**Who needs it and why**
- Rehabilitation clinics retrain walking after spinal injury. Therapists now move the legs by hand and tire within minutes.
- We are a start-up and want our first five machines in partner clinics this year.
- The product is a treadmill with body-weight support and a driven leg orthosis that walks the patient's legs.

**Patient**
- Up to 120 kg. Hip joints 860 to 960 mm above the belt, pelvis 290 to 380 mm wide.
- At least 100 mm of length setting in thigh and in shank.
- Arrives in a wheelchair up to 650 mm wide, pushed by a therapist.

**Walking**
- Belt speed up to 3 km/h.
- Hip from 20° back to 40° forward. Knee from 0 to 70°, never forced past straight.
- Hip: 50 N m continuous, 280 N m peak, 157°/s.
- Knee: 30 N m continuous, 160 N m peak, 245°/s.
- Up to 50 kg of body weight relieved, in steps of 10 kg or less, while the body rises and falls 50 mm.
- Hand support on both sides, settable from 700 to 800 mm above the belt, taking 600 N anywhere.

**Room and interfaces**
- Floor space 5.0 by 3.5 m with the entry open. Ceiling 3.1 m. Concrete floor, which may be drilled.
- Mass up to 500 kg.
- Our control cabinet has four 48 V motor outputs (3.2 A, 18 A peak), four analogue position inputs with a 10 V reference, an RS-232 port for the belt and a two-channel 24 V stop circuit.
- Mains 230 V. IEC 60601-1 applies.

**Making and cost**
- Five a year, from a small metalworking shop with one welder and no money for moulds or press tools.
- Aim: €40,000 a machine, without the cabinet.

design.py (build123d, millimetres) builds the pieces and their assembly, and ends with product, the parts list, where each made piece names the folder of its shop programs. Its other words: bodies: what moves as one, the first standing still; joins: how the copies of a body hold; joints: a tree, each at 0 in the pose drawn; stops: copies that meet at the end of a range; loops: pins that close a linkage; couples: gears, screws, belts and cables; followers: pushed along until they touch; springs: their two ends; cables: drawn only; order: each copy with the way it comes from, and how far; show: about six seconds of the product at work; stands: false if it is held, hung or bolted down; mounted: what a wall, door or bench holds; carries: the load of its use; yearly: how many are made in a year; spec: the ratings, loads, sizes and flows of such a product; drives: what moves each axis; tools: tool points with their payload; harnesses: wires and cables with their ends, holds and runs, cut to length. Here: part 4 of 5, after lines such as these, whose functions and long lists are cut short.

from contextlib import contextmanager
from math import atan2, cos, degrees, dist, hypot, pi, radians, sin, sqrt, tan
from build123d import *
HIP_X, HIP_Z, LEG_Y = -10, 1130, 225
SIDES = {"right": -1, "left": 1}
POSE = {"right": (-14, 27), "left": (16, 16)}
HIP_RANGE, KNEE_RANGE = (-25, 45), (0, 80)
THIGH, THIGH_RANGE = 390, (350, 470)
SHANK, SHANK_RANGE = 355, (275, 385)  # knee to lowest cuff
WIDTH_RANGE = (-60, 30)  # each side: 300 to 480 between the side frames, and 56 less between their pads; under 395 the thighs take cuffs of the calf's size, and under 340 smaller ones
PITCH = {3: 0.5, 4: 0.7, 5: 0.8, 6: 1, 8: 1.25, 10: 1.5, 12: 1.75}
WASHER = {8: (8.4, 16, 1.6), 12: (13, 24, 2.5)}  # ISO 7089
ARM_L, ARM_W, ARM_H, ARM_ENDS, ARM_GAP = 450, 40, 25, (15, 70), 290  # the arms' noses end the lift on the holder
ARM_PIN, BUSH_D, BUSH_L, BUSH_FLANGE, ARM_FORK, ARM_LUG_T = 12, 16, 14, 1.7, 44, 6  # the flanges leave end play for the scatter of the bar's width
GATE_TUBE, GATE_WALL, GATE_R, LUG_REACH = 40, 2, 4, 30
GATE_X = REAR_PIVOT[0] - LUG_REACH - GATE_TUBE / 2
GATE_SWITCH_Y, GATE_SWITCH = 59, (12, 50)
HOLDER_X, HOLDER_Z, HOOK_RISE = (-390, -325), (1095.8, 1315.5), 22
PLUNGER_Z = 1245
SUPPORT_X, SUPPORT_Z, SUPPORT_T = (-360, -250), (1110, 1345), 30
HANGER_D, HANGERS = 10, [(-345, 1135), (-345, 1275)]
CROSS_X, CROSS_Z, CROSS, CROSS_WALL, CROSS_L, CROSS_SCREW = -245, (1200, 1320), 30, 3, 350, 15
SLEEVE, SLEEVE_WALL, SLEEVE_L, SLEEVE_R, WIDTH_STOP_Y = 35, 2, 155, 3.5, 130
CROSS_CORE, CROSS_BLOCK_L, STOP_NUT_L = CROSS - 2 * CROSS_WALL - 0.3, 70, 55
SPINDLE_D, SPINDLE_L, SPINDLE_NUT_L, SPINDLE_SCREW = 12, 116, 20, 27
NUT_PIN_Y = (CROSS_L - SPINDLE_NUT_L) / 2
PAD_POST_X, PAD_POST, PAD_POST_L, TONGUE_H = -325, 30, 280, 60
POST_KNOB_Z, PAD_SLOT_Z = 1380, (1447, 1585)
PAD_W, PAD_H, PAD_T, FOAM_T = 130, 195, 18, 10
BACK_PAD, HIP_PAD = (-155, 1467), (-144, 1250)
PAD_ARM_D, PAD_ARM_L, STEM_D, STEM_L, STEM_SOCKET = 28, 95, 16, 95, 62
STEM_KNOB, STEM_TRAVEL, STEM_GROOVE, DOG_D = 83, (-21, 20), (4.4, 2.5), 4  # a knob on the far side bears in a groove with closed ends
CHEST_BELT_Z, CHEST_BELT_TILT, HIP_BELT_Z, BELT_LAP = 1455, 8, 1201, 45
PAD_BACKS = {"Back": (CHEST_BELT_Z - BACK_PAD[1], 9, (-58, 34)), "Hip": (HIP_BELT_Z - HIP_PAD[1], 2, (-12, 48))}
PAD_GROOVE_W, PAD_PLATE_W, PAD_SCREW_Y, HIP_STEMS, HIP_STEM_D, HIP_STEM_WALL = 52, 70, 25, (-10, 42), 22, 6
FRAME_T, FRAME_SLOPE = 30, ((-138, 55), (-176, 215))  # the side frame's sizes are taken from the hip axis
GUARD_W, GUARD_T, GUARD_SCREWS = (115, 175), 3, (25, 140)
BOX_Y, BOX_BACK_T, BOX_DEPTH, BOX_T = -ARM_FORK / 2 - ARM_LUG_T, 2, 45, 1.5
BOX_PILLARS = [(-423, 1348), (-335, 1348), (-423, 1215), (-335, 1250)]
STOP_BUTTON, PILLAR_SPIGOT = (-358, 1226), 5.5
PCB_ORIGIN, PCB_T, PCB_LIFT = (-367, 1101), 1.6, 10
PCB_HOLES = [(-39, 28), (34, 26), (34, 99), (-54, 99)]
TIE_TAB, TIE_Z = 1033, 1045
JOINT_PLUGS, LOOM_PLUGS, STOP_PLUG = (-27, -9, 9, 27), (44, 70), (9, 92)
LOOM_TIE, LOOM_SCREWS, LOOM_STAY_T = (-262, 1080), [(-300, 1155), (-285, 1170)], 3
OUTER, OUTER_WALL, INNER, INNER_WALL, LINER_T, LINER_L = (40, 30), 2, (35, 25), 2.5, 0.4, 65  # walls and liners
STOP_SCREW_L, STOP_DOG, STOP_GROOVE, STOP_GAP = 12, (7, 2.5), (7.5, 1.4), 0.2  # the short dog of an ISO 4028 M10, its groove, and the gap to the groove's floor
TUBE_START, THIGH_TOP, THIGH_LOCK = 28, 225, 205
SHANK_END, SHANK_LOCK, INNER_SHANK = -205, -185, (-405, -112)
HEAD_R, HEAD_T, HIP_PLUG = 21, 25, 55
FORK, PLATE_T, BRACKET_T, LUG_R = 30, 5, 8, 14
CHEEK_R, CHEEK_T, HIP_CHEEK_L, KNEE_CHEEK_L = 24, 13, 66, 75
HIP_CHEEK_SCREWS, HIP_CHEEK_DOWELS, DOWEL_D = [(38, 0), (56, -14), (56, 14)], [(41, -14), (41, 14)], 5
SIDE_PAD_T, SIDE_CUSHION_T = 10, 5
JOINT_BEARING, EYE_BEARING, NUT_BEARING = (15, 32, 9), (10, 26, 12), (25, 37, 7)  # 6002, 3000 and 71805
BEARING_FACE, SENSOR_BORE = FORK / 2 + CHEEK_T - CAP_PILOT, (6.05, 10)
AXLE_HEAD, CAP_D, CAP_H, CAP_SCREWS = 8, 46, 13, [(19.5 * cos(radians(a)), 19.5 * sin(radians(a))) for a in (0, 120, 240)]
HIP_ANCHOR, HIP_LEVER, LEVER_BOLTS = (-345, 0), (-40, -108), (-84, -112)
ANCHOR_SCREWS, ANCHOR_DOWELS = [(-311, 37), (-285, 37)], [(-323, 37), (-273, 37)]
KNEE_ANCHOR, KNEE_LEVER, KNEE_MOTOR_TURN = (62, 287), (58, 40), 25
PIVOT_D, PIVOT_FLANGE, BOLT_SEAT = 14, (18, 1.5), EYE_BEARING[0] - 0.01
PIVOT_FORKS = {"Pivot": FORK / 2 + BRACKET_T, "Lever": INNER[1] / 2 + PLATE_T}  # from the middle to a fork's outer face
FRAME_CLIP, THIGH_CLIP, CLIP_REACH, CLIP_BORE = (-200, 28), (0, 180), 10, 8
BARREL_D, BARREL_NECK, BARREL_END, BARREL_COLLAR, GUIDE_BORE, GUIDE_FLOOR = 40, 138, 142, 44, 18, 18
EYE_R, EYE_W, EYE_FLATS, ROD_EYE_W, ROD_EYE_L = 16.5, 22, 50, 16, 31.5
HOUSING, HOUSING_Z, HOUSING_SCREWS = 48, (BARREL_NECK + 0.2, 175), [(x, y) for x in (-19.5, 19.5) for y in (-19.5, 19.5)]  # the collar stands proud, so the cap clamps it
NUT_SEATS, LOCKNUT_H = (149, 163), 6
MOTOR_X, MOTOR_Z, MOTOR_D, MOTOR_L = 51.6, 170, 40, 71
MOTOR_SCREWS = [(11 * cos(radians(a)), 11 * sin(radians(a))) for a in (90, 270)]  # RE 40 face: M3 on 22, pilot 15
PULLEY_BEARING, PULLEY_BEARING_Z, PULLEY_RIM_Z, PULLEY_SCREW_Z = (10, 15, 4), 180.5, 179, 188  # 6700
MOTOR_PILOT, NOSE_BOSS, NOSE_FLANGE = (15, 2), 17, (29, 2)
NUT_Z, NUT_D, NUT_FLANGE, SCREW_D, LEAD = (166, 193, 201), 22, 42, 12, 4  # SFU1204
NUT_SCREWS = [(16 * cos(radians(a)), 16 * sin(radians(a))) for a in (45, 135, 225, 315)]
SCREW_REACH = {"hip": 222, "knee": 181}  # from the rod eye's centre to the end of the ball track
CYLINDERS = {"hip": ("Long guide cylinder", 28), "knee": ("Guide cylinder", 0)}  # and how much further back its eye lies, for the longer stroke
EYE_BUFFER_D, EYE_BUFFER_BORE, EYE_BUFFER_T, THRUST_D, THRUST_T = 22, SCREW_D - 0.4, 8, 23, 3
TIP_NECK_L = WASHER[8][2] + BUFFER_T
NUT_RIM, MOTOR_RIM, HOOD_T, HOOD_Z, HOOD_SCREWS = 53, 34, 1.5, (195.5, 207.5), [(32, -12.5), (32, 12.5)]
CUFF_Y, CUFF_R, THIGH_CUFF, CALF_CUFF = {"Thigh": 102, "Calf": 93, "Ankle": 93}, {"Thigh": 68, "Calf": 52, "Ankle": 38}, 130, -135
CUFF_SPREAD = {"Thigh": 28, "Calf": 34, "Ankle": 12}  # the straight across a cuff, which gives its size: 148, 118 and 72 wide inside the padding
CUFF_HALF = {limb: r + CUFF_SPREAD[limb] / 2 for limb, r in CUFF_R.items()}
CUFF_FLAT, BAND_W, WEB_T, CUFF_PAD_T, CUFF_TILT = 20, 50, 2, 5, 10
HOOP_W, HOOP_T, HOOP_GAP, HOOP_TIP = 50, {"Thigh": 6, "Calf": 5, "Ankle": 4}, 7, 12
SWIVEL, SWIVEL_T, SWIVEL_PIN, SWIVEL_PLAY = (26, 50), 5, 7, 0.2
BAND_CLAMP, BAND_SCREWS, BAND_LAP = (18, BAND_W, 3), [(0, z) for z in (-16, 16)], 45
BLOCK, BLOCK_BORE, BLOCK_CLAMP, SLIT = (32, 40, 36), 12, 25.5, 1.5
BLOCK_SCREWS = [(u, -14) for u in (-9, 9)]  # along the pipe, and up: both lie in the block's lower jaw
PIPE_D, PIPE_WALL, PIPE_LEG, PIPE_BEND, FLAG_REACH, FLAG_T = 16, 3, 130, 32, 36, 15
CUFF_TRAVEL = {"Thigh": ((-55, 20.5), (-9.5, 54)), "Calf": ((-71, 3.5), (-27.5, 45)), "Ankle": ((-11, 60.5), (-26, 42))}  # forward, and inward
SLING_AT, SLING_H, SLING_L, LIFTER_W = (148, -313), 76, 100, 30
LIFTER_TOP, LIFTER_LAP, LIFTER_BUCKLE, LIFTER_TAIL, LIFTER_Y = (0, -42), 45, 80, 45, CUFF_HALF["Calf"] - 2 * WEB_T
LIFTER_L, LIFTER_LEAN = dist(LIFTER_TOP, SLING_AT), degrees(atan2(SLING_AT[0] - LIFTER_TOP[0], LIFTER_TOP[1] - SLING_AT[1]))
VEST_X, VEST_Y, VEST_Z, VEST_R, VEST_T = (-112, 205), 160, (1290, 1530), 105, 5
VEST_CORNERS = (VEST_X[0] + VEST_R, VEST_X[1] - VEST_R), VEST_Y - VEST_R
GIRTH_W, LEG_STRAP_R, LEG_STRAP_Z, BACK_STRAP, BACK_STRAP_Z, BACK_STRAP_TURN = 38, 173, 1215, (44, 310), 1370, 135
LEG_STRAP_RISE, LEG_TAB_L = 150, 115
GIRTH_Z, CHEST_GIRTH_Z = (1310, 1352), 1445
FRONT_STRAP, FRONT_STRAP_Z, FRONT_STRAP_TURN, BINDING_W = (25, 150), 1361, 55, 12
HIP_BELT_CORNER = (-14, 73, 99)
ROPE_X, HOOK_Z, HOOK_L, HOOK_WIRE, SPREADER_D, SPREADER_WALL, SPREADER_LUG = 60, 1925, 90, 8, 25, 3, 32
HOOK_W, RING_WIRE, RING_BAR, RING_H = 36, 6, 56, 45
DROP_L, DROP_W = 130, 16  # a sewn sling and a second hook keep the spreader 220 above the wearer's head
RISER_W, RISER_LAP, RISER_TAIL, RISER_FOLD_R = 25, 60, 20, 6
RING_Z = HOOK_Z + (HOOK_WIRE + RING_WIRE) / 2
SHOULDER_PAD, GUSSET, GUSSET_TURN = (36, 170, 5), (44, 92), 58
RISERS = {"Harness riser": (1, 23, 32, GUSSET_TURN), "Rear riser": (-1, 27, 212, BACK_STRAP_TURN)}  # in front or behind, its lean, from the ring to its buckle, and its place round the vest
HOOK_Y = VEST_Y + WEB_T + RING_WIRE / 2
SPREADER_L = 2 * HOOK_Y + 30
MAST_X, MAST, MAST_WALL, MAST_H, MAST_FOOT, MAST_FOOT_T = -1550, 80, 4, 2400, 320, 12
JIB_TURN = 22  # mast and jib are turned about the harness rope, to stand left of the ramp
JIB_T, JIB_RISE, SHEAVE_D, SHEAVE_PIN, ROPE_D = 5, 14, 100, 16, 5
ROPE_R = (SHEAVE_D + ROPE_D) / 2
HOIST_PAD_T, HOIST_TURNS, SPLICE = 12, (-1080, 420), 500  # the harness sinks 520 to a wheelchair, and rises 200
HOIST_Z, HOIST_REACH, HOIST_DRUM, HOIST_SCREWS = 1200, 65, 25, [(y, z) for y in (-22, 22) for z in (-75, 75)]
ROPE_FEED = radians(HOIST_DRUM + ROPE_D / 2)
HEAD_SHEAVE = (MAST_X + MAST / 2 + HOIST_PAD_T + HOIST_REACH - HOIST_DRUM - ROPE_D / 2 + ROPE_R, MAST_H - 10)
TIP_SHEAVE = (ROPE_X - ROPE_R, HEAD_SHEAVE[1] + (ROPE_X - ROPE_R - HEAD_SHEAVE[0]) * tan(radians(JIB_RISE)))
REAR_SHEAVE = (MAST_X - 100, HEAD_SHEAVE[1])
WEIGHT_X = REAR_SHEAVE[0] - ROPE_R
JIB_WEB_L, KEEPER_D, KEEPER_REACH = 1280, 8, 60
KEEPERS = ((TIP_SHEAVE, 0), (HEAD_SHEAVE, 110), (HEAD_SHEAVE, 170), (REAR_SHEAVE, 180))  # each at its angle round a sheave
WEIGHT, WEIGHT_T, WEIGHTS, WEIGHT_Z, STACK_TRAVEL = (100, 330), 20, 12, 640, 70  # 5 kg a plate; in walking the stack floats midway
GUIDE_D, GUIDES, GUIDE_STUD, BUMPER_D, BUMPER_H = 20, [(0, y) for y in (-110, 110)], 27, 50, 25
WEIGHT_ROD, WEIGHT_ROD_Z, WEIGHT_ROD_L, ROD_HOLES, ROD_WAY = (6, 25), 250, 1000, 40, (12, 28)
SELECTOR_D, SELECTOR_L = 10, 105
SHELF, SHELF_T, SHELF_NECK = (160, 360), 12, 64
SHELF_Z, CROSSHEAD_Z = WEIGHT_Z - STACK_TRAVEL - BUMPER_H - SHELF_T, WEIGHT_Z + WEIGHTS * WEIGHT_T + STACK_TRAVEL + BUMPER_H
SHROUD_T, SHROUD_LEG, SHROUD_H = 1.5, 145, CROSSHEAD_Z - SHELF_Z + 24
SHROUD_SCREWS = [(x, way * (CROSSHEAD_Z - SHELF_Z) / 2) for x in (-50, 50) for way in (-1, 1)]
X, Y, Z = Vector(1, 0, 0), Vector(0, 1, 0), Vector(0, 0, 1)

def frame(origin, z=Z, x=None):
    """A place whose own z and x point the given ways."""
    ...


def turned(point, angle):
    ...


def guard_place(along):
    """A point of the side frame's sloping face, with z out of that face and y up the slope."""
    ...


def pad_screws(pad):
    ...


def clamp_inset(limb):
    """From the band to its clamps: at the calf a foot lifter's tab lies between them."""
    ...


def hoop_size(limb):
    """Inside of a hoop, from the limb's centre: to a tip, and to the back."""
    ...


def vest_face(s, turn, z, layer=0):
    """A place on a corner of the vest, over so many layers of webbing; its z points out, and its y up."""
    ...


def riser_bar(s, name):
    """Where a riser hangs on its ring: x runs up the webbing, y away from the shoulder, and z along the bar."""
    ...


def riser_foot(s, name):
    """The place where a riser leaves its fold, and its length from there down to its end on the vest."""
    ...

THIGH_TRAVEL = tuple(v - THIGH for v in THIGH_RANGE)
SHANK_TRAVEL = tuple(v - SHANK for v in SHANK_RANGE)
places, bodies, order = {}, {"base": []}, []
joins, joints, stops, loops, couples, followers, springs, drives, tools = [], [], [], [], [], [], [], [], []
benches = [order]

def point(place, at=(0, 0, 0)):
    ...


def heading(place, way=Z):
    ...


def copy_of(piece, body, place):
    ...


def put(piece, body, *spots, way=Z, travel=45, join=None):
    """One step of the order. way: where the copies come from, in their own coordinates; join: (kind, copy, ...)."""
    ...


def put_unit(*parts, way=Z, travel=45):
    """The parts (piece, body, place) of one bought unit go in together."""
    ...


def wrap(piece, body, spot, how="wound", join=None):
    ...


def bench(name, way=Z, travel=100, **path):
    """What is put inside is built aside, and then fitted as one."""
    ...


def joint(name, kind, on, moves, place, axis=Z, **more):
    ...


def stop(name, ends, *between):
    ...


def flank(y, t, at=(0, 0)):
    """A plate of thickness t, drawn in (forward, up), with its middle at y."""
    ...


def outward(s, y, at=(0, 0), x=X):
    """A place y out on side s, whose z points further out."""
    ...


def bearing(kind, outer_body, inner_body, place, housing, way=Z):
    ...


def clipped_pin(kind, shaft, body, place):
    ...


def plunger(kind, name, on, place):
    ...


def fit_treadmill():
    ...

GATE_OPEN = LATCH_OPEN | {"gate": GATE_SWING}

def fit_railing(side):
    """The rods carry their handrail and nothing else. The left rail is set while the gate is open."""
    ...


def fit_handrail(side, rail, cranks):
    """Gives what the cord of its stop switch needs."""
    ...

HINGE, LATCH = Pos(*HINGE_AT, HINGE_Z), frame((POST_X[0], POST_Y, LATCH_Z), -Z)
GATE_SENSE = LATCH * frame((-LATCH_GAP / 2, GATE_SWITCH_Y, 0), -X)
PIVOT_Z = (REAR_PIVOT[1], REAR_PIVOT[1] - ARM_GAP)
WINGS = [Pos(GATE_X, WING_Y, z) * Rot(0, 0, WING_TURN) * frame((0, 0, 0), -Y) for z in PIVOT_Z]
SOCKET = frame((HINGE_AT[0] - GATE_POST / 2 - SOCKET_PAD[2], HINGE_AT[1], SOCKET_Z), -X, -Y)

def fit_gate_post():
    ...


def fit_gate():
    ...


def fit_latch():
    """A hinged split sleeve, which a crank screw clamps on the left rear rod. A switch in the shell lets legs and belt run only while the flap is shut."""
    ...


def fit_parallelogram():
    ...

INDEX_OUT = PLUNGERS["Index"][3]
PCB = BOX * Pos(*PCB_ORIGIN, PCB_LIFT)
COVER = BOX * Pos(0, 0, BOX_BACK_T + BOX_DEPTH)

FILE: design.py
def fit_back_support():
    with bench("back support", path=[[0, 0, HOOK_RISE], [80, 0, 0]]):
        support = put("Back support", "pelvis", Pos())
        for s in (-1, 1):
            put("Hanger pin", "pelvis", *[outward(s, ARM_FORK / 2 - 20.5, spot) for spot in HANGERS], join=("press", support))
        put("Loom stay", "pelvis", outward(-1, SUPPORT_T / 2))
        put("Button screw M4x8", "pelvis", *[outward(-1, SUPPORT_T / 2 + LOOM_STAY_T, spot) for spot in LOOM_SCREWS])
        for piece, z in zip(("Lower cross tube", "Upper cross tube"), CROSS_Z):
            put(piece, "pelvis", frame((CROSS_X, 0, z), -Y), way=X)
            core = CROSS_X - CROSS / 2 + CROSS_WALL + CROSS_CORE / 2
            put("Cross block", "pelvis", frame((core, 0, z), -Y), travel=CROSS_L / 2 + CROSS_BLOCK_L)
            put("Screw M8x45", "pelvis", *[frame((core + CROSS_CORE / 2, y, z), X) for y in (-CROSS_SCREW, CROSS_SCREW)])
        for s in (-1, 1):
            low, high = (outward(s, NUT_PIN_Y, (CROSS_X, z), Z) for z in CROSS_Z)
            put("Spindle nut", "pelvis", low)
            put("Stop nut", "pelvis", high * Pos((CROSS - CROSS_CORE) / 2 - CROSS_WALL, 0, 0), travel=STOP_NUT_L + 10)
            for spot, tube in ((low, "Lower cross tube-1"), (high, "Upper cross tube-1")):
                put("Dowel 4x8", "pelvis", spot * frame((CROSS / 2 - 8.3, 0, 0), X), join=("press", tube))
    plunger("Holder", "holder lock", "pelvis", frame((HOLDER_X[0], 0, PLUNGER_Z), -X))
    put("Pad post", "pelvis", Pos(PAD_POST_X, 0, SUPPORT_Z[1]), travel=80)
    put("Post knob", "pelvis", frame((PAD_POST_X - PAD_POST / 2, 0, POST_KNOB_Z), -X))
    arm = frame((PAD_POST_X + PAD_POST / 2, 0, BACK_PAD[1]), X)
    put("Post spacer", "pad arm", arm * Pos(0, 0, 2.1 - PAD_POST), way=Y, travel=180)
    put("Pad arm", "pad arm", arm)
    knob = put("Pad knob", "pad arm", frame((PAD_POST_X - PAD_POST / 2, 0, BACK_PAD[1]), -X), travel=60)
    back, hip = (frame((x - PLATE_T, 0, z), X) for x, z in (BACK_PAD, HIP_PAD))
    with bench("pad stem", X, 60):
        stem = put("Pad stem", "back pad", back)
        put("Back pad plate", "back pad", back, join=("weld", stem))
    dog = put("Stem knob", "pad arm", arm * frame((STEM_D / 2 - STEM_GROOVE[1] + 16, 0, STEM_KNOB), X))
    heights = [z - BACK_PAD[1] + play for z, play in zip(PAD_SLOT_Z, (-0.5, 0.5))]
    joint("pad height", "slide", "pelvis", "pad arm", arm, Y, range=heights, holds_by=[knob, "Pad post-1"])
    joint("pad depth", "slide", "pad arm", "back pad", arm, range=list(STEM_TRAVEL), holds_by=[dog, stem], after={"pad height": 100})
    stop("pad height", heights, knob, "Pad post-1")
    stop("pad depth", STEM_TRAVEL, dog, stem)
    put("Hip pad stem", "pelvis", *[frame((SUPPORT_X[1], 0, HIP_PAD[1] + v), X) for v in HIP_STEMS])
    put("Hip pad plate", "pelvis", hip)
    put("Screw M8x120", "pelvis", *[hip * Pos(0, v, PLATE_T) for v in HIP_STEMS], travel=140)
    for name, body, place in (("Back", "back pad", back), ("Hip", "pelvis", hip)):
        pad = place * Pos(0, 0, PLATE_T)
        board = put(f"{name} pad board", body, pad)
        put("Countersunk screw", body, *[pad * Pos(u, v, PAD_T) for u, v in pad_screws(name)])
        put("Locknut M6", body, *[place * frame((u, v, 0), -Z) for u, v in pad_screws(name)], travel=12)
        put("Pad cushion", body, pad * Pos(0, 0, PAD_T), join=("glue", board))


def fit_axle(s, axis, tail, fork, tongue, cheeks):
    """Bearings, axle and potentiometer of a hip or knee. tail: the way the fork's cheeks run."""
    face = FORK / 2 + CHEEK_T
    for way, cheek in cheeks.items():
        put("Joint spacer", tongue, axis * outward(way, HEAD_T / 2))
        bearing("Joint bearing", fork, tongue, axis * outward(way, BEARING_FACE - JOINT_BEARING[2]), cheek)
    axle = axis * outward(s, 0, x=-tail)
    shaft = put("Joint axle", tongue, axle, travel=80)
    put("Washer M12", tongue, axis * outward(-s, BEARING_FACE), travel=20)
    put("Thin nut M12", tongue, axis * outward(-s, BEARING_FACE + WASHER[12][2]), travel=20, join=("glue", shaft))  # thread lock
    cap = axis * outward(s, face, x=tail)
    holder = put("Sensor cap", fork, cap)
    put("Screw M3x20", fork, *[cap * Pos(x, y, CAP_H) for x, y in CAP_SCREWS])
    case, _ = put_unit(("Potentiometer", fork, cap * Pos(0, 0, CAP_H)), ("Potentiometer shaft", tongue, cap * Pos(0, 0, CAP_H)))
    joins.append([case, holder, "glue"])  # thread lock
    put("Set screw M3x6", tongue, axle * frame((8.5, 0, face + AXLE_HEAD / 2), X))
    return case, cap * frame((14, 0, CAP_H + 7.5), X)

def fit_drive(side, name, upper, lower, anchor, lever, motor_turn, forks):
    """One ball screw drive between the places anchor and lever; its motor stands motor_turn about the screw, from the front at the knee and from the top at the hip."""
    s, axis = SIDES[side], f"{side} {name}"
    case, rod, nut, rotor = (f"{axis} {part}" for part in ("cylinder", "screw", "nut", "rotor"))
    along = (lever.position - anchor.position).normalized()
    barrel, eye = (frame(spot.position, along, along.cross(Y)) for spot in (anchor, lever))
    guide, longer = CYLINDERS[name]
    gear = barrel * Pos(0, 0, longer) * Rot(0, 0, motor_turn)
    motor = gear * Pos(MOTOR_X, 0, MOTOR_Z)
    with bench(f"{axis} drive", path=[heading(barrel, X * 60)] if name == "knee" else [[-54, 0, -26], [0, 0, -120]]):
        put("Nut housing", case, gear)
        for z in reversed(NUT_SEATS):
            bearing("Nut bearing", case, nut, gear * Pos(0, 0, z), None, -Z)
            put("Bearing spacer", case, gear * frame((0, 0, z), -Z))
        sleeve = put("Nut sleeve", nut, gear)
        put("Sleeve locknut", nut, gear * frame((0, 0, NUT_SEATS[0]), -Z), join=("glue", sleeve))  # thread lock
        stator, shaft = put_unit(("Motor", case, motor), ("Motor rotor", rotor, motor), way=-Z)
        pinion = gear * Pos(MOTOR_X, 0, 0)
        put("Motor nose", case, pinion)
        put("Button screw M3x12", case, *[pinion * Pos(x, y, HOUSING_Z[1] + NOSE_FLANGE[1]) for x, y in MOTOR_SCREWS])
        with bench(f"{axis} pulley", heading(gear), 30):
            small = put("Motor pulley", rotor, pinion)
            bearing("Pulley bearing", rotor, case, pinion * Pos(0, 0, PULLEY_BEARING_Z), small, -Z)
        put("Set screw M3x6", rotor, pinion * frame((8.5, 0, PULLEY_SCREW_Z), X))
        large = put("Nut pulley", nut, gear)
        belt = wrap("Toothed belt", case, gear)
        ball_nut, screw = put_unit((f"{name.title()} ball nut", nut, gear), (f"{name.title()} ball screw", rod, eye), travel=200)
        put("Screw M4x25", nut, *[gear * Pos(x, y, NUT_Z[2]) for x, y in NUT_SCREWS])
        tip = eye * frame((0, 0, -SCREW_REACH[name]), -Z)
        put("Washer M8", rod, tip)
        put("Tip buffer", rod, tip * Pos(0, 0, WASHER[8][2]))
        put("Tip guide", rod, tip * Pos(0, 0, TIP_NECK_L), join=("glue", screw))  # high-strength thread lock
        put("Belt hood", case, gear, travel=140)
        put("Screw M3x25", case, *[gear * Pos(x, y, HOOD_Z[0]) for x, y in HOOD_SCREWS])
        with bench(f"{axis} buffer", heading(eye), 40):
            buffer = put("Eye buffer", rod, eye * Pos(0, 0, -ROD_EYE_L - THRUST_T - EYE_BUFFER_T))
            for z, way in ((THRUST_T, Z), (THRUST_T + EYE_BUFFER_T, -Z)):
                put("Thrust ring", rod, eye * frame((0, 0, -ROD_EYE_L - z), way), join=("glue", buffer))
        rod_eye = put("Rod eye", rod, eye, join=("glue", screw))  # high-strength thread lock: the eye keeps the screw from turning
        cylinder = put(guide, case, barrel, way=-Z, travel=140)
        cap = gear * frame((0, 0, BARREL_NECK), -Z)
        put("Housing cap", case, cap, travel=180)
        put("Screw M4x12", case, *[cap * Pos(x, y, 4) for x, y in HOUSING_SCREWS])
        for spot, outer, inner, seat in ((barrel, case, upper, cylinder), (eye, rod, lower, rod_eye)):
            bearing("End bearing", outer, inner, spot * frame((0, -EYE_BEARING[2] / 2, 0), Y), seat)
    for spot, body, kind in ((anchor, upper, forks[0]), (lever, lower, forks[1])):
        face = PIVOT_FORKS[kind] + PIVOT_FLANGE[1]
        for way in (-1, 1):
            put(f"{kind} spacer", body, spot * outward(way, PIVOT_FORKS[kind]), travel=25)
        put(f"{kind} bolt", body, spot * outward(s, face), travel=70)
        put("Washer M8", body, spot * outward(-s, face), travel=15)
        put("Locknut M8", body, spot * outward(-s, face + WASHER[8][2]), travel=15)
    joint(f"{axis} swivel", "hinge", upper, case, anchor, Y)
    joint(f"{axis} stroke", "slide", case, rod, barrel)
    joint(nut, "hinge", case, nut, gear * Pos(0, 0, NUT_SEATS[1]))
    joint(rotor, "hinge", case, rotor, motor)
    loops.append({"between": [rod, lower], "at": point(lever), "axis": [0, 1, 0]})
    couples.append({"follows": nut, "drive": f"{axis} stroke", "ratio": -360 / LEAD, "between": [ball_nut, screw], "unit": True})
    couples.append({"follows": rotor, "drive": nut, "between": [small, large], "belt": belt})
    drives.append({"joint": axis, "by": [stator, shaft], **RATINGS[name]})
    return stator, motor * frame((0, 0, -MOTOR_L), -Z)


# Motor 0.187 N m rated, 1.05 peak, 7590 rpm; belt 1.6, lead 4 and 7% loss give 437 N at the screw.
# These hold at the longest levers, 115 and 70; at the ends of the ranges up to a third less is left
RATINGS = {"hip": {"rated": 50, "peak": 280, "speed": 157}, "knee": {"rated": 30, "peak": 160, "speed": 245}}


CUFF_SEATS = {"Thigh": (-1, 1, OUTER[1] / 2), "Calf": (-1, 1, OUTER[1] / 2), "Ankle": (1, -1, INNER[1] / 2)}  # behind the tube or in front, outside or inside, and the tube's face


def flag(s, limb, link, v, body, tube):
    """The plate that carries a cuff's clamp block."""
    way, out, half = CUFF_SEATS[limb]
    put("Cuff flag", body, link * frame((0, s * out * (half + FLAG_T / 2), v), Y * -way, X * way) * Pos(0, 0, -FLAG_T / 2), way=Z * -s * out * way, join=("weld", tube))


LEGS_APART = {"right hip": -10, "left hip": 20, "right knee": 20}
CUFFS_OUT = {f"{side} thigh cuff width": CUFF_TRAVEL["Thigh"][1][0] for side in SIDES}  # for narrow hips, the cuffs are set close to the tubes
LEVER_TURN = 85  # the red levers are set aside, clear of the next cuff


def fit_band(s, limb, centre, body):
    """The band with its clamps; gives the band, the swivel plates, and the foot lifter's tabs."""
    r, cuff = CUFF_HALF[limb], centre * frame((0, 0, 0), Z * -s)
    swivels, tabs = [], []
    with bench(body, heading(centre, X), 110):
        put("Band loop", body, cuff * Pos(CUFF_FLAT / 2, CUFF_SPREAD[limb] / 2, 0) * Rot(0, 0, 60) * Pos(CUFF_R[limb] + WEB_T / 2, 0, 0))
        band = wrap("Long thigh band" if (limb, s) == ("Thigh", -1) else f"{limb} band", body, cuff)
        wrap(f"{limb} hook tape", body, cuff, join=("sew", band))
        for tip in (-1, 1):
            if limb == "Calf":
                tabs.append(put("Lifter tab", body, centre * flank(tip * (r - WEB_T / 2), WEB_T), way=Z * tip, travel=10, join=("sew", band)))
            put("Band clamp", body, centre * outward(tip, r - clamp_inset(limb) - BAND_CLAMP[2]), way=-Z, travel=10)
            swivels.append(put("Swivel plate", body, centre * outward(tip, r + WEB_T)))
            put("Sunk screw M4x10" if limb != "Calf" else "Sunk screw M4x12", body, *[centre * outward(tip, r + WEB_T + SWIVEL_T, spot) for spot in BAND_SCREWS])
    return band, swivels, tabs


def fit_foot_lifter(centre, body, tabs):
    """On each side an elastic pulls the sling up with 20 N; its buckle sets that pull for any length of shank."""
    r, foot = LIFTER_Y, centre * Pos(SLING_AT[0], 0, SLING_AT[1])
    up = foot * Rot(0, -LIFTER_LEAN, 0)
    straps = []
    for tip, tab in zip((-1, 1), tabs):
        elastic = put("Lifter elastic", body, up * flank(tip * (r + WEB_T / 2), WEB_T), way=Z * tip, travel=10, join=("sew", tab))
        buckle = put("Lifter buckle", body, up * flank(tip * r, 2 * WEB_T + 4, (0, LIFTER_BUCKLE)), way=-Y, travel=65, join=("clamp", elastic))
        straps.append(wrap("Lifter strap", body, up * flank(tip * (r - WEB_T / 2), WEB_T), "threaded", ("sew", buckle)))
    put("Foot sling", body, foot * frame((0, 0, 0), X), way=-Z, travel=80, join=("sew", *straps))


def fit_cuff(s, limb, link, v, body):
    (way, out, half), (_, back), inward = CUFF_SEATS[limb], hoop_size(limb), Y * -s
    aside, seat, rear = inward * -out, half + FLAG_T, -back - HOOP_T[limb]
    name = f"{body.split()[0]} {limb.lower()} cuff"
    arm, bow, soft = (f"{name} {part}" for part in ("pipe", "hoop", "band"))
    level = link * Pos(0, 0, v)
    centre = level * Pos(inward * (LEG_Y - CUFF_Y[limb]))
    cuff = centre * frame((0, 0, 0), Z * -s)  # x forward, y toward the other leg
    near = level * frame(X * way * FLAG_REACH + aside * seat, aside.cross(Z), aside)
    far = centre * frame(X * rear, Y, -X)
    first = put("Clamp block", body, near, way=X)
    put("Button screw M6x25", body, *[near * frame((-FLAG_T, y, z), -X) for z, y in BLOCK_SCREWS], travel=28)
    tube = put("Ankle pipe" if limb == "Ankle" else "Cuff pipe", arm, level * frame(X * (rear - BLOCK_BORE) + aside * (seat + BLOCK_BORE), Z * -s), way=-X, travel=110)
    put("Black clamp lever", body, near * frame((BLOCK_CLAMP, BLOCK[1] / 2, 0), Y, Z * -s * out), travel=35)
    with bench(name, path=[heading(centre, inward * 60), heading(centre, X * 160)]):
        second = put("Clamp block", bow, far)
        put(f"{limb} hoop", bow, centre, way=X)
        put("Button screw M6x16", bow, *[centre * frame((-back, y, z), X) for y, z in BLOCK_SCREWS])
        band, swivels, tabs = fit_band(s, limb, centre, soft)
        for tip, swivel in zip((-1, 1), swivels):
            put(f"{limb} swivel screw", soft, centre * outward(tip, CUFF_HALF[limb] + WEB_T + SWIVEL_T), join=("glue", swivel))  # thread lock
    put("Red clamp lever", bow, far * frame((BLOCK_CLAMP, BLOCK[1] / 2, 0), Y) * Rot(0, 0, LEVER_TURN), travel=35)
    wrap(f"{limb} padding", soft, cuff, join=("sew", band))
    if tabs:
        fit_foot_lifter(centre, soft, tabs)
    depth, width = CUFF_TRAVEL[limb]
    joint(f"{name} depth", "slide", body, arm, level * Pos(X * way * FLAG_REACH + aside * (seat + BLOCK_BORE)), X, range=list(depth), comes_out=True, holds_by=[first, tube], after=LEGS_APART)
    joint(f"{name} width", "slide", arm, bow, centre * Pos(X * (rear - BLOCK_BORE)), inward, range=list(width), comes_out=True, holds_by=[second, tube], after=LEGS_APART)
    joint(f"{name} swivel", "hinge", bow, soft, centre, Y, range=[-CUFF_TILT, CUFF_TILT], holds_by="load", after=LEGS_APART)  # it turns freely; the range is what a leg asks
    stop(f"{name} depth", depth[1:], first, tube)


def fit_length_lock(s, name, link, v, outer, inner, pads, tube, travel):
    """An index plunger outside and a stop screw inside; outer and inner are the bodies of the two tubes."""
    face, tip = OUTER[1] / 2 + BRACKET_T, INNER[1] / 2 - STOP_GROOVE[1] + STOP_GAP
    pin = plunger("Index", f"{name} lock", outer, link * outward(s, face, (0, v)))
    screw = put("Set screw M10x12", outer, link * outward(-s, tip + STOP_SCREW_L, (0, v)), travel=20, join=("glue", pads[s < 0]))  # thread lock
    on, moves = (inner, outer) if v > 0 else (outer, inner)
    joint(f"{name} length", "slide", on, moves, link, -Z, range=list(travel), after={f"{name} lock": INDEX_OUT, "lift": 15}, holds_by=[pin, tube])
    stop(f"{name} length", travel, screw, tube)


def fit_clip(body, place):
    clip = put("Cable clip", body, place, travel=15)
    put("Button screw M4x6", body, place * Pos(0, 0, 1.6), travel=15)
    return clip, place * frame((CLIP_REACH, 0, CLIP_BORE / 2 + 1.3), Y)


def fit_side(side):
    """A side frame with its width spindle, and the leg that hangs on it. Gives what the wiring needs."""
    s = SIDES[side]
    hip_angle, knee_angle = POSE[side]
    pelvis, top, thigh, shank, ankle, wheel = (f"{side} {part}" for part in ("side", "upper thigh", "thigh", "shank", "lower shank", "handwheel"))
    hip = Pos(HIP_X, s * LEG_Y, HIP_Z)
    upper = hip * Rot(0, -hip_angle, 0)
    knee = upper * Pos(0, 0, -THIGH)
    lower = knee * Rot(0, knee_angle, 0)
    plates = lambda gap, t=BRACKET_T: [(flank(way * (gap + t) / 2, t), Z * -way) for way in (-1, 1)]
    mouths = [outward(s, LEG_Y + FRAME_T / 2, (CROSS_X, z), Z) for z in CROSS_Z]

    with bench(f"{side} side frame", Y * s, 100):
        wall = put("Side frame", pelvis, hip * flank(0, 0))
        for piece, mouth in zip(("Lower sleeve", "Upper sleeve"), mouths):
            sleeve = put(piece, pelvis, mouth, way=-Z, join=("glue", wall))
            put("Sleeve liner", pelvis, mouth, travel=160, join=("glue", sleeve))
        slope = hip * flank(0, 0) * Location(guard_place(0))
        put("Guard plate", pelvis, slope if s < 0 else slope * Pos(0, 0, GUARD_T) * Rot(0, 180, 0), way=Z * -s)
        put("Button screw M5x12", pelvis, *[slope * Pos(0, v, GUARD_T) for v in GUARD_SCREWS])
        for length, spots in ((45, ANCHOR_DOWELS), (55, [(-u, v) for u, v in HIP_CHEEK_DOWELS])):  # they line up the two plates of each fork
            put(f"Dowel 5x{length}", pelvis, *[hip * flank(0, length, at) for at in spots], travel=60, join=("press", wall))
        hip_cheeks = {}
        for way, (spot, come) in zip((-1, 1), plates(FORK)):
            put("Drive anchor", pelvis, hip * spot, way=come)
            put("Button screw M6x20", pelvis, *[hip * outward(way, FORK / 2 + BRACKET_T, at) for at in ANCHOR_SCREWS])
            cheek = hip * outward(way, FORK / 2, x=-X)
            hip_cheeks[way] = put("Hip cheek", pelvis, cheek)
            put("Button screw M6x25", pelvis, *[cheek * Pos(*at, CHEEK_T) for at in HIP_CHEEK_SCREWS])
    put("Sleeve cap", pelvis, mouths[1], join=("glue", sleeve))
    limit = put("Screw M5x12", "pelvis", Pos(CROSS_X, s * WIDTH_STOP_Y, CROSS_Z[1] + CROSS / 2))
    spindle = put("Width spindle", wheel, mouths[0], travel=125)
    put("Spindle plate", pelvis, mouths[0])
    put("Button screw M6x16", pelvis, *[mouths[0] * Pos(u, 0, PLATE_T) for u in (-SPINDLE_SCREW, SPINDLE_SCREW)])
    put("Handwheel", wheel, mouths[0] * Pos(0, 0, PLATE_T + 0.1))
    put("Set screw M5x6", wheel, mouths[0] * frame((10, 0, PLATE_T + 7.1), X), travel=15)
    nut, feed = f"Spindle nut-{1 if s < 0 else 2}", PITCH[SPINDLE_D] / 360
    joint(f"{side} width", "slide", "pelvis", pelvis, mouths[0], range=list(WIDTH_RANGE))
    joint(wheel, "hinge", pelvis, wheel, mouths[0], range=[v / feed for v in WIDTH_RANGE], after=CUFFS_OUT | LEGS_APART)
    couples.append({"follows": f"{side} width", "drive": wheel, "ratio": feed, "between": [nut, spindle]})
    stop(wheel, [v / feed for v in WIDTH_RANGE], limit, sleeve)

    with bench(f"{side} leg", X, 120):
        tube = put("Outer thigh tube", thigh, knee)  # the brackets of both outer tubes are TIG welded on
        knee_cheeks = {way: put("Knee cheek", thigh, knee * outward(way, FORK / 2, x=Z), join=("weld", tube)) for way in (-1, 1)}
        brackets = [put("Thigh bracket", thigh, knee * spot, way=come, join=("weld", tube)) for spot, come in plates(FORK)]
        flag(s, "Thigh", knee, THIGH_CUFF, thigh, tube)
        put("Leg liner", thigh, knee * Pos(0, 0, THIGH_TOP), travel=80, join=("glue", tube))
        with bench(shank, heading(lower, -Z), 60):
            shin = put("Outer shank tube", shank, lower)
            put("Knee head", shank, lower * flank(0, 0), way=Y, join=("weld", shin))
            for spot, come in plates(FORK):
                put("Shank bracket", shank, lower * spot, way=come, join=("weld", shin))
            pads = [put("Lock pad", shank, lower * outward(way, FORK / 2, (0, SHANK_LOCK)), join=("weld", shin)) for way in (-1, 1)]
            flag(s, "Calf", lower, CALF_CUFF, shank, shin)
            put("Leg liner", shank, lower * frame((0, 0, SHANK_END), -Z), travel=80, join=("glue", shin))
        knee_sensor = fit_axle(s, knee, Z, thigh, shank, knee_cheeks)
        with bench(ankle, heading(lower, -Z), 100):
            inner_shank = put("Inner shank tube", ankle, lower * Rot(0, 0, 90 - 90 * s))
            flag(s, "Ankle", lower, -SHANK, ankle, inner_shank)
        fit_length_lock(s, shank, lower, SHANK_LOCK, shank, ankle, pads, inner_shank, SHANK_TRAVEL)
        with bench(top, heading(upper), 160):
            put("Hip head", top, upper * flank(0, 0))
            inner_thigh = put("Inner thigh tube", top, upper * Rot(0, 0, 90 - 90 * s), way=-Z, travel=70)
            for spot, come in plates(INNER[1], PLATE_T):
                put("Hip lever", top, upper * spot, way=come)
            put("Screw M6x45", top, *[upper * outward(s, INNER[1] / 2 + PLATE_T, (0, v)) for v in LEVER_BOLTS], travel=55)
            put("Locknut M6", top, *[upper * outward(-s, INNER[1] / 2 + PLATE_T, (0, v)) for v in LEVER_BOLTS])
        fit_length_lock(s, thigh, knee, THIGH_LOCK, thigh, top, brackets, inner_thigh, THIGH_TRAVEL)
    hip_sensor = fit_axle(s, hip, -X, pelvis, top, hip_cheeks)
    inside = hip * outward(-s, FORK / 2 + CHEEK_T, x=-X)
    pad = put("Side pad", pelvis, inside, travel=15, join=("glue", hip_cheeks[-s]))
    put("Side cushion", pelvis, inside * Pos(0, 0, SIDE_PAD_T), travel=15, join=("glue", pad))

    joint(f"{side} hip", "hinge", pelvis, top, hip, -Y, range=[v - hip_angle for v in HIP_RANGE])
    joint(f"{side} knee", "hinge", thigh, shank, knee, Y, range=[v - knee_angle for v in KNEE_RANGE])
    at = lambda link, spot: link * Pos(spot[0], 0, spot[1])
    hip_drive = fit_drive(side, "hip", pelvis, top, at(hip, HIP_ANCHOR), at(upper, HIP_LEVER), 180, ("Pivot", "Lever"))
    knee_drive = fit_drive(side, "knee", thigh, shank, at(knee, KNEE_ANCHOR), at(lower, KNEE_LEVER), s * KNEE_MOTOR_TURN, ("Pivot", "Pivot"))
    fit_cuff(s, "Thigh", knee, THIGH_CUFF, thigh)
    fit_cuff(s, "Ankle", lower, -SHANK, ankle)
    fit_cuff(s, "Calf", lower, CALF_CUFF, shank)
    tools.append({"on": f"Calf hoop-{len(places['Calf hoop'])}", "at": point(lower, (0, -s * (LEG_Y - CUFF_Y["Calf"]), CALF_CUFF)), "payload_kg": 7.5})  # shank and foot of a 120 kg patient
    hip_clip = fit_clip(pelvis, hip * outward(-s, FRAME_T / 2, FRAME_CLIP, -Z))
    knee_clip = fit_clip(thigh, knee * outward(s, FORK / 2 + BRACKET_T, THIGH_CLIP, -Z))
    return {"hip": (hip, hip_sensor, hip_drive, hip_clip, wall), "knee": (knee, knee_sensor, knee_drive, knee_clip, knee_cheeks[s])}


SPREADER_Z = HOOK_Z + 2 * HOOK_L + DROP_L + SPREADER_LUG + 0.7
RELIEF = Pos(ROPE_X, 0, 0) * Rot(0, 0, -JIB_TURN) * Pos(-ROPE_X, 0, 0)
HOIST = RELIEF * Pos(MAST_X + MAST / 2 + HOIST_PAD_T + HOIST_REACH, 0, HOIST_Z)
PIN_OUT = {"selector pin": SELECTOR_L}
STACK_PARKED = PIN_OUT | {"counterweight": -STACK_TRAVEL}


def fit_mast():
    with bench("mast", heading(RELIEF, -X), 200):
        foot = put("Mast foot", "base", RELIEF * Pos(MAST_X, 0, 0))
        mast = put("Mast", "base", RELIEF * Pos(MAST_X, 0, 0), join=("weld", foot))
        put("Hoist pad", "base", RELIEF * frame((MAST_X + MAST / 2, 0, HOIST_Z), X), join=("weld", mast))
        for piece, z in (("Stack shelf", SHELF_Z), ("Stack crosshead", CROSSHEAD_Z)):
            put(piece, "base", RELIEF * Pos(WEIGHT_X, 0, z), way=-X, join=("weld", mast))
        first = put("Jib plate", "base", RELIEF * flank((MAST + JIB_T) / 2, JIB_T), way=-Z, join=("weld", mast))
        web = put("Jib web", "base", RELIEF * Pos(HEAD_SHEAVE[0], 0, HEAD_SHEAVE[1]) * Rot(0, -JIB_RISE, 0) * Pos(80, 0, -50), way=-Y, join=("weld", first))
        spots = [RELIEF * flank(0, MAST, sheave) * Pos(*turned((KEEPER_REACH, 0), angle)) for sheave, angle in KEEPERS]
        keepers = put("Rope keeper", "base", *spots, join=("weld", first))
        put("Jib plate", "base", RELIEF * flank(-(MAST + JIB_T) / 2, JIB_T), join=("weld", mast, web, *keepers))
    for name, spot in (("head sheave", HEAD_SHEAVE), ("tip sheave", TIP_SHEAVE), ("rear sheave", REAR_SHEAVE)):
        put("Sheave", name, RELIEF * flank(0, 0, spot), way=-Y, travel=180)
        clipped_pin("sheave", SHEAVE_PIN, "base", RELIEF * outward(-1, MAST / 2 + JIB_T, spot))
        joint(name, "hinge", "base", name, RELIEF * flank(0, 0, spot))
    case, drum = put_unit(("Hoist case", "base", HOIST), ("Hoist drum", "hoist", HOIST), way=X, travel=120)
    put("Screw M8x16", "base", *[HOIST * frame((6 - HOIST_REACH, y, z), X) for y, z in HOIST_SCREWS])
    joint("hoist", "hinge", "base", "hoist", HOIST, -Y, range=list(HOIST_TURNS), holds_by=[drum, case], after=GATE_OPEN | STACK_PARKED)


def fit_weight_stack():
    """With its pin out the stack rests, and the winch alone lifts and lowers the harness. To walk, the patient is hoisted a little
    above his stance, the pin is set under as many plates as he needs, and the winch is let out until its rope is slack."""
    stack = RELIEF * Pos(WEIGHT_X, 0, 0)
    on_guides = lambda z, way=Z: [stack * frame((x, y, z), way) for x, y in GUIDES]
    lower = put("Stack bumper", "base", *on_guides(SHELF_Z + SHELF_T), join=("glue", "Stack shelf-1"))
    upper = put("Stack bumper", "base", *on_guides(CROSSHEAD_Z, -Z), join=("glue", "Stack crosshead-1"))
    weights = []
    for k in range(WEIGHTS):
        weights.append(put("Weight plate", "counterweight", stack * Pos(0, 0, WEIGHT_Z + k * WEIGHT_T), way=-X, travel=150, join=k and ("rests", weights[-1])))
    put("Stack guide", "base", *on_guides(SHELF_Z + SHELF_T), travel=480)
    put("Nut M12", "base", *on_guides(SHELF_Z, -Z))
    rod = put("Weight rod", "weight rod", stack * frame((-WEIGHT_ROD[0] / 2, 0, WEIGHT_ROD_Z), X), way=Y, travel=750)
    seat = stack * frame((-WEIGHT[0] / 2, 0, WEIGHT_Z + WEIGHT_T / 2), -X)
    pin = put("Selector pin", "selector pin", seat, travel=SELECTOR_L + 40)
    for turn in (0, 180):
        shroud = stack * Pos(0, 0, (SHELF_Z + CROSSHEAD_Z + SHELF_T) / 2) * Rot(0, 0, turn)
        put("Stack shroud", "base", shroud, way=Y, travel=SHROUD_LEG + 10)
        put("Button screw M5x12", "base", *[shroud * outward(1, SHELF[1] / 2 + SHROUD_T, spot) for spot in SHROUD_SCREWS])
    joint("counterweight", "slide", "base", "counterweight", on_guides(WEIGHT_Z)[0], range=[-STACK_TRAVEL, STACK_TRAVEL], holds_by=[pin, rod], after=PIN_OUT)  # with the pin in, it moves with the rod
    joint("selector pin", "slide", "counterweight", "selector pin", seat, range=[0, SELECTOR_L], comes_out=True)
    joint("weight rod", "cord", "base", "weight rod", stack * Pos(0, 0, REAR_SHEAVE[1]), -Z)
    stop("counterweight", [-STACK_TRAVEL], weights[0], lower[0])
    stop("counterweight", [STACK_TRAVEL], weights[-1], upper[0])
    stop("selector pin", [0], pin, weights[0])
    couples.append({"follows": "weight rod", "drive": "hoist", "ratio": ROPE_FEED, "drum": "Hoist drum-1"})


def fit_hook(place, join=None):
    hook = put("Snap hook", "harness", place, way=-Z, join=join)
    benches[-1][-1]["turn"] = {"at": point(place, (0, 0, (HOOK_L - HOOK_W) / 2)), "axis": heading(place, X), "angle": 104}
    wrap("Hook gate", "harness", place, "opened")
    return hook


def fit_risers(s, lug):
    """From a lug of the spreader down to the vest: hook, sling, hook, ring, and two risers that straddle the shoulder."""
    bow, across = Pos(ROPE_X, s * HOOK_Y, HOOK_Z), Rot(0, 0, 90)
    hook = fit_hook(bow * Pos(0, 0, 1.5 * HOOK_L + DROP_L), ("linked", lug))
    sling = wrap("Drop sling", "harness", bow * Pos(0, 0, HOOK_L), "threaded", ("tie", hook))
    hook = fit_hook(bow * Pos(0, 0, HOOK_L / 2) * across, ("tie", sling))
    link = copy_of("Riser ring", "harness", Pos(ROPE_X, s * HOOK_Y, RING_Z) * across)
    benches[-1].insert(-1, {"put": [link], "path": [[0, 0, HOOK_L / 2 + 7], heading(across, Y * 45)]})
    joins.append([link, hook, "linked"])
    risers = []
    for name, (way, _, buckle, _) in RISERS.items():
        bar = riser_bar(s, name)
        slide = put("Riser buckle", "harness", bar * frame((-buckle, -RING_WIRE / 2 - WEB_T - 2, 0), Y, Z))
        risers.append(wrap(name if s < 0 else f"Left {name.lower()}", "harness", bar, "threaded", ("linked", link)))
        joins.append([slide, risers[-1], "clamp"])
        if way > 0:
            foot, length = riser_foot(s, name)
            put("Shoulder pad", "harness", foot * frame((RISER_LAP + 5 + SHOULDER_PAD[1] / 2 - length, 0, 0), -Y, Z), travel=20, join=("sew", risers[-1]))
    return risers


def fit_harness():
    with bench("harness", Z, 300):
        bar = put("Spreader bar", "harness", frame((ROPE_X, 0, SPREADER_Z), Y))
        put("Spreader lug", "harness", frame((ROPE_X, -PLATE_T / 2, SPREADER_Z), Y, Z), travel=190, join=("weld", bar))
        lugs = [put("Spreader lug", "harness", outward(s, HOOK_Y - PLATE_T / 2, (ROPE_X, SPREADER_Z), -Z), join=("weld", bar)) for s in (-1, 1)]
        for s in (-1, 1):
            put("Spreader plug", "harness", outward(s, SPREADER_L / 2, (ROPE_X, SPREADER_Z)), join=("press", bar))
        risers = {s: fit_risers(s, lug) for s, lug in zip((-1, 1), lugs)}
        vest = wrap("Harness vest", "harness", Pos(0, 0, sum(VEST_Z) / 2), join=("sew", *risers[-1], *risers[1]))  # box stitches, through gusset or back strap too
        girths = []
        for z in GIRTH_Z:
            girths.append(wrap("Harness girth", "harness", Pos(0, 0, z), join=("sew", vest)))
            put("Buckle", "harness", frame((VEST_X[1] + WEB_T, 0, z), X), join=("sew", girths[-1]))
        put("Harness tail", "harness", *[frame((VEST_X[1] + WEB_T, y, VEST_Z[0] - 25), X) for y in (-41, 41)], join=("sew", *girths))
        girths.append(wrap("Chest girth", "harness", Pos(0, 0, CHEST_GIRTH_Z), join=("sew", vest)))
        (rear, front), y = VEST_CORNERS
        for s in (-1, 1):  # the leg straps cross under the seat, and are buckled in front
            crossing = Pos(sum(VEST_X) / 2, 0, LEG_STRAP_Z + s * WEB_T) * Rot(0, 0, s * degrees(atan2(2 * y, front - rear)))
            sling = wrap("Leg strap", "harness", crossing * flank(0, 0), "threaded", ("sew", vest))
            tab = wrap("Leg strap tab", "harness", crossing * frame((LEG_STRAP_R, 0, LEG_STRAP_RISE - LEG_TAB_L / 2), X), "threaded", ("sew", vest))
            put("Buckle", "harness", crossing * frame((LEG_STRAP_R + WEB_T, 0, LEG_STRAP_RISE - LEG_TAB_L - 1), X, Z), join=("sew", sling, tab))
            put("Vest binding", "harness", frame((0, 0, VEST_Z[1] - BINDING_W / 2), Z * s), way=X, join=("sew", vest))
            put("Back strap", "harness", vest_face(s, BACK_STRAP_TURN, BACK_STRAP_Z, 1), join=("sew", risers[s][1], *girths))
            put("Front strap", "harness", vest_face(s, FRONT_STRAP_TURN, FRONT_STRAP_Z, 1), join=("sew", *girths))
            put("Vest gusset", "harness", vest_face(s, GUSSET_TURN, VEST_Z[1], 1), join=("sew", risers[s][0], girths[-1]))
    joint("harness", "cord", "base", "harness", Pos(ROPE_X, 0, TIP_SHEAVE[1]), -Z)
    couples.append({"follows": "harness", "drive": "hoist", "ratio": -ROPE_FEED, "drum": "Hoist drum-1"})


def over(sheave, *angles):
    """Points of a rope that runs clockwise over a sheave, or the other way if the angles rise."""
    way = 1 if angles[-1] > angles[0] else -1
    spots = [RELIEF * flank(0, 0, sheave) * Rot(0, 0, a) for a in angles]
    return [["base", point(spot, (ROPE_R, 0, 0)), heading(spot, Y * way)] for spot in spots]


def ropes():
    """The main rope from the winch to the harness, and the weight rod's, which is spliced to it."""
    top, down = 90 + JIB_RISE, [0, 0, -1]
    winch = ["base", point(HOIST, (-HOIST_DRUM - ROPE_D / 2, 0, 0)), [0, 0, 1]]
    main = [winch, *over(HEAD_SHEAVE, 180, 140, top), *over(TIP_SHEAVE, top, 50, 0), ["harness", [ROPE_X, 0, SPREADER_Z + SPREADER_LUG + 14], down]]
    splice = RELIEF * flank(0, 0, HEAD_SHEAVE) * Pos(*turned((SPLICE, ROPE_R + ROPE_D), JIB_RISE)) * Rot(0, 0, 10)
    second = [["base", point(splice), heading(splice, -X)], *over(REAR_SHEAVE, 100, 140, 180), ["weight rod", point(RELIEF, (WEIGHT_X, 0, WEIGHT_ROD_Z + WEIGHT_ROD_L)), down]]
    return [{"d": ROPE_D, "finish": "stainless steel", "through": way} for way in (main, second)]


def fit_junction_box():
    put("Junction board", "pelvis", PCB)
    put("Screw M3x6", "pelvis", *[PCB * Pos(u, v, PCB_T) for u, v in PCB_HOLES])
    with bench("box cover", -Y, 50):
        put("Box cover", "pelvis", COVER)
        put("Stop button", "pelvis", COVER * Pos(*STOP_BUTTON, BOX_T))
        put("Stop button nut", "pelvis", COVER * frame((*STOP_BUTTON, 0), -Z))
    put("Button screw M4x8", "pelvis", *[COVER * Pos(*spot, BOX_T) for spot in BOX_PILLARS])


def fit_belts():
    """Each is threaded through the groove behind its pad, and closes in front by hook and loop."""
    for name, pad, body, (x, z), tilt in (("Chest", "Back", "back pad", BACK_PAD, CHEST_BELT_TILT), ("Hip", "Hip", "pelvis", HIP_PAD, 0)):
        height, groove, _ = PAD_BACKS[pad]
        place = Pos(x + (groove + WEB_T) / 2, 0, z + height) * Rot(0, tilt, 0)
        belt = wrap(f"{name} belt", body, place, "threaded", ("clamp", f"{pad} pad board-1") if groove == WEB_T else None)
        wrap(f"{name} hook tape", body, place, join=("sew", belt))
    x, y, r = HIP_BELT_CORNER
    for s in SIDES.values():
        corner = Pos(x, s * y - 2 * WEB_T * (s < 0), HIP_BELT_Z)
        put("Belt tab", "pelvis", corner * Rot(0, 0, s * BACK_STRAP_TURN) * frame((r, 0, 0), X), travel=15, join=("sew", belt))


fit_treadmill()
fit_gate_post()
fit_gate()
fit_latch()
railings = {side: fit_railing(side) for side in ("left", "right")}
fit_parallelogram()
fit_back_support()
legs = {side: fit_side(side) for side in SIDES}
fit_junction_box()
switches = {side: fit_handrail(side, *railing) for side, railing in railings.items()}
fit_mast()
fit_weight_stack()
fit_harness()
fit_belts()


# ---- Wiring. The pin lists give each plug's nets from pin 1 on.
AXES = {("left", "knee"): "LK", ("right", "knee"): "RK", ("left", "hip"): "LH", ("right", "hip"): "RH"}
STOP_PINS = [f"STOP_{channel}{end}" for channel in "AB" for end in (1, 2)]
GATE_PINS = ["+24V", "0V", "GATE_A", "GATE_B"]
POWER_PINS = ["LK_A", "RH_B", "RH_A", "LH_B", "LK_B", "RK_A", "RK_B", "LH_A"]
SIGNAL_PINS = ["+10V", "GND", "STOP_A2", "RK_ANGLE", "LH_ANGLE", "STOP_B2", "STOP_A1", "RH_ANGLE", "LK_ANGLE", "STOP_B1", "SCREEN", "SCREEN"]  # no two stop cores lie side by side
COLOURS = ["white", "brown", "green", "yellow", "grey", "pink", "blue", "red", "black", "violet", "grey-pink"]  # DIN 47100
BOARD, BOARD_FIXED, MOTOR_AMPS = "Junction board-1", "Screw M3x6-1", 3.2
JOINT_LENGTHS = {"hip": {"left": 580, "right": 420}, "knee": {"left": 790, "right": 740}}  # from the box's tie to the clip, with slack at full flexion of the longest thigh on the widest pelvis
BRANCH_LENGTHS = {"hip": (175, 150, 132, 105), "knee": (180, 150, 135, 60)}  # on to the motor's tie and the motor, and to the potentiometer's


def joint_pins(axis):
    """Each joint has another of pins 1 to 4 as its key (None): that pin is pulled from the header, and a peg blanks that cavity of the plug."""
    pins = ["+10V", "GND", f"{axis}_WIPER", f"{axis}_B", f"{axis}_FUSED"]
    pins.insert(list(AXES.values()).index(axis), None)
    return pins


def terminals(copy, place, by, pitch):
    return {"on": copy, "by": by, "at": point(place), "out": heading(place), "row": heading(place, X), "pitch": pitch}


def tie(copy, place, at, along):
    return {"tie": copy, "at": point(place, at), "along": heading(place, along)}


def cores(nets, pins, amps, first=1):
    """A screen's drain wire counts as a core"""
    return [[nets[pin - 1], str(pin), str(first + k), COLOURS[k], amps] for k, pin in enumerate(pins)]

def joint_harness(number, side, name):
    """Hangs in a loop from the box to a clip, and parts there for motor and potentiometer."""
    s, axis = SIDES[side], AXES[side, name]
    link, sensor, motor, (clip, seat), carrier = legs[side][name]
    beside = lambda *spots: [point(link, (u, s * out, v)) for u, out, v in spots]
    x, y = PCB_ORIGIN[0] + JOINT_PLUGS[number - 1], BOX_Y - BOX_BACK_T - 5.5
    if name == "hip":
        loop = [[x, y + s * 10, 1000], [x, (y + s * 170) / 2, 940 if s > 0 else 970], *beside((-320, -55, -70), (-270, -30, 12))]
        to_motor, to_sensor = beside((-172, -32, 2), (-168, -44, -50), (-188, -36, -85)), beside((-160, -10, 20), (-140, 18, 22))
        way, sensor_tie = -s, tie(carrier, link, (-100, s * (FRAME_T / 2 + 2), 38), X)
    else:
        loop = [[x, y + s * 10, 980], [x + 50, (y + s * 260) / 2, 905], *beside((-130, 32, 175))]
        to_motor, to_sensor = beside((45, 38, 150), (85, 30, 125)), beside((24, 28, 150), (24, 22, 115))
        way, sensor_tie = s, tie(carrier, link, (0, s * (FORK / 2 + PLATE_T + 2), 66), -Z)
    way *= round(heading(motor[1], Y)[1])
    motor_tie, turn = tie(*motor, (0, way * (MOTOR_D / 2 + 2.5), -12), Z), [point(motor[1], (0, way * u, v)) for u, v in ((32, 25), (12, 48))]
    main, branches, pins = JOINT_LENGTHS[name][side], BRANCH_LENGTHS[name], joint_pins(axis)
    sensor_pins = [pins.index(net) + 1 for net in ("+10V", f"{axis}_WIPER", "GND")]  # behind the box's plug, the screen is spliced to the ground core
    return {
        "name": f"{side} {name} cable".capitalize(),
        "after": BOARD_FIXED,
        "ends": {"box": {"board": BOARD, "ref": f"J{number}", "keyed": f"a polarising peg in cavity {pins.index(None) + 1} of the plug; only this header lacks that pin"},
                 "motor": terminals(*motor, "spade 2.8", 12), "sensor": terminals(*sensor, "JST PH 3", 2)},
        "holds": {"box tie": tie("Box back-1", Pos(), (x, y, TIE_Z), -Z), "clip": {"by": clip, "at": point(seat), "along": heading(seat)}, "motor tie": motor_tie, "sensor tie": sensor_tie},
        "runs": [{"via": ["box", 47, "box tie", main, *loop, "clip"], "cover": "grey braid"},
                 ["clip", branches[0], *to_motor, "motor tie", branches[1], *turn, "motor"], ["clip", branches[2], *to_sensor, "sensor tie", branches[3], "sensor"]],
        "cables": [{"kind": "2x0.5 robot cable, grey", "d": 4.6, "from": "box", "to": "motor", "cores": cores(pins, (6, 5), MOTOR_AMPS)},
                   {"kind": "3x0.14 screened robot cable, grey", "d": 3.6, "from": "box", "to": "sensor", "cores": cores(pins, sensor_pins, 0.002)}],
    }


def main_loom():
    """Under the lower arm, beam and wing, and past the hinge in a hanging loop to the gland of the base socket.
    The gate switch's lead joins it under the beam, after a loop for the latch's slide."""
    arm, gate, lie = places["Lower arm"][0], Pos(GATE_X, 0, PIVOT_Z[1]), 8.5
    under, close = -GATE_TUBE / 2 - lie, GATE_TUBE / 2 + 3
    return {
        "name": "Main loom",
        "after": BOARD_FIXED,
        "ends": {"power": {"board": BOARD, "ref": "J5"}, "signal": {"board": BOARD, "ref": "J6"},
                 "latch": {"on": "Gate switch-1", "by": "lead", "at": point(GATE_SENSE, (0, 0, GATE_SWITCH[1])), "out": heading(GATE_SENSE)},
                 "base": {"on": "Treadmill chassis-1", "drawn": "Base socket-1", "by": "heavy-duty", "amps": 10, "at": point(SOCKET, (0, 40, 24)), "out": [0, 0, 1]}},
        "holds": {"fork": tie("Loom stay-1", Pos(LOOM_TIE[0], 0, LOOM_TIE[1]), (0, -SUPPORT_T / 2 - LOOM_STAY_T - lie, 0), -Z),
                  "arm front": tie("Lower arm-1", arm, (280, 0, -ARM_H / 2 - lie), -X), "arm rear": tie("Lower arm-1", arm, (150, 0, -ARM_H / 2 - lie), -X),
                  "outrigger": tie("Gate outrigger-1", LATCH, (-185, close, 0), -X),
                  **{f"lead {k + 1}": tie("Gate beam-2", gate, (0, 205 - 145 * k, -close), -Y) for k in range(3)}, "beam": tie("Gate beam-2", gate, (0, -230, under), -Y),
                  "wing": tie("Gate wing-2", WINGS[1], (0, under, 150), Z), "hinge": tie("Gate wing-2", WINGS[1], (0, under, 560), Z)},
        "runs": [["power", 102, "fork"], ["signal", 125, "fork"], ["latch", 143, "outrigger", 555, [-900, 340, 890], "lead 1", 147, "lead 2", 147, "lead 3", 148, "beam"],
                 {"via": ["fork", 435, [-330, 0, 990], [-480, 0, 1005], "arm front", 131, "arm rear", 385, [-900, -50, 1020], "beam", 315, "wing", 412, "hinge", 860, point(HINGE, (-130, 110, -150)), point(HINGE, (-130, 0, -450)), "base"], "cover": "grey braid"}],
        "cables": [{"kind": "8x0.75 screened robot cable, grey", "d": 9, "from": "power", "to": "base", "cores": cores(POWER_PINS, range(1, 9), MOTOR_AMPS)},
                   {"kind": "11x0.25 screened robot cable, grey", "d": 7.5, "from": "signal", "to": "base", "cores": cores(SIGNAL_PINS, range(1, 12), 0.2, 13)},
                   {"kind": "4x0.25 robot cable, grey", "d": 4.6, "from": "latch", "to": "base", "cores": cores(GATE_PINS, range(1, 5), 0.1, 9)}],
    }
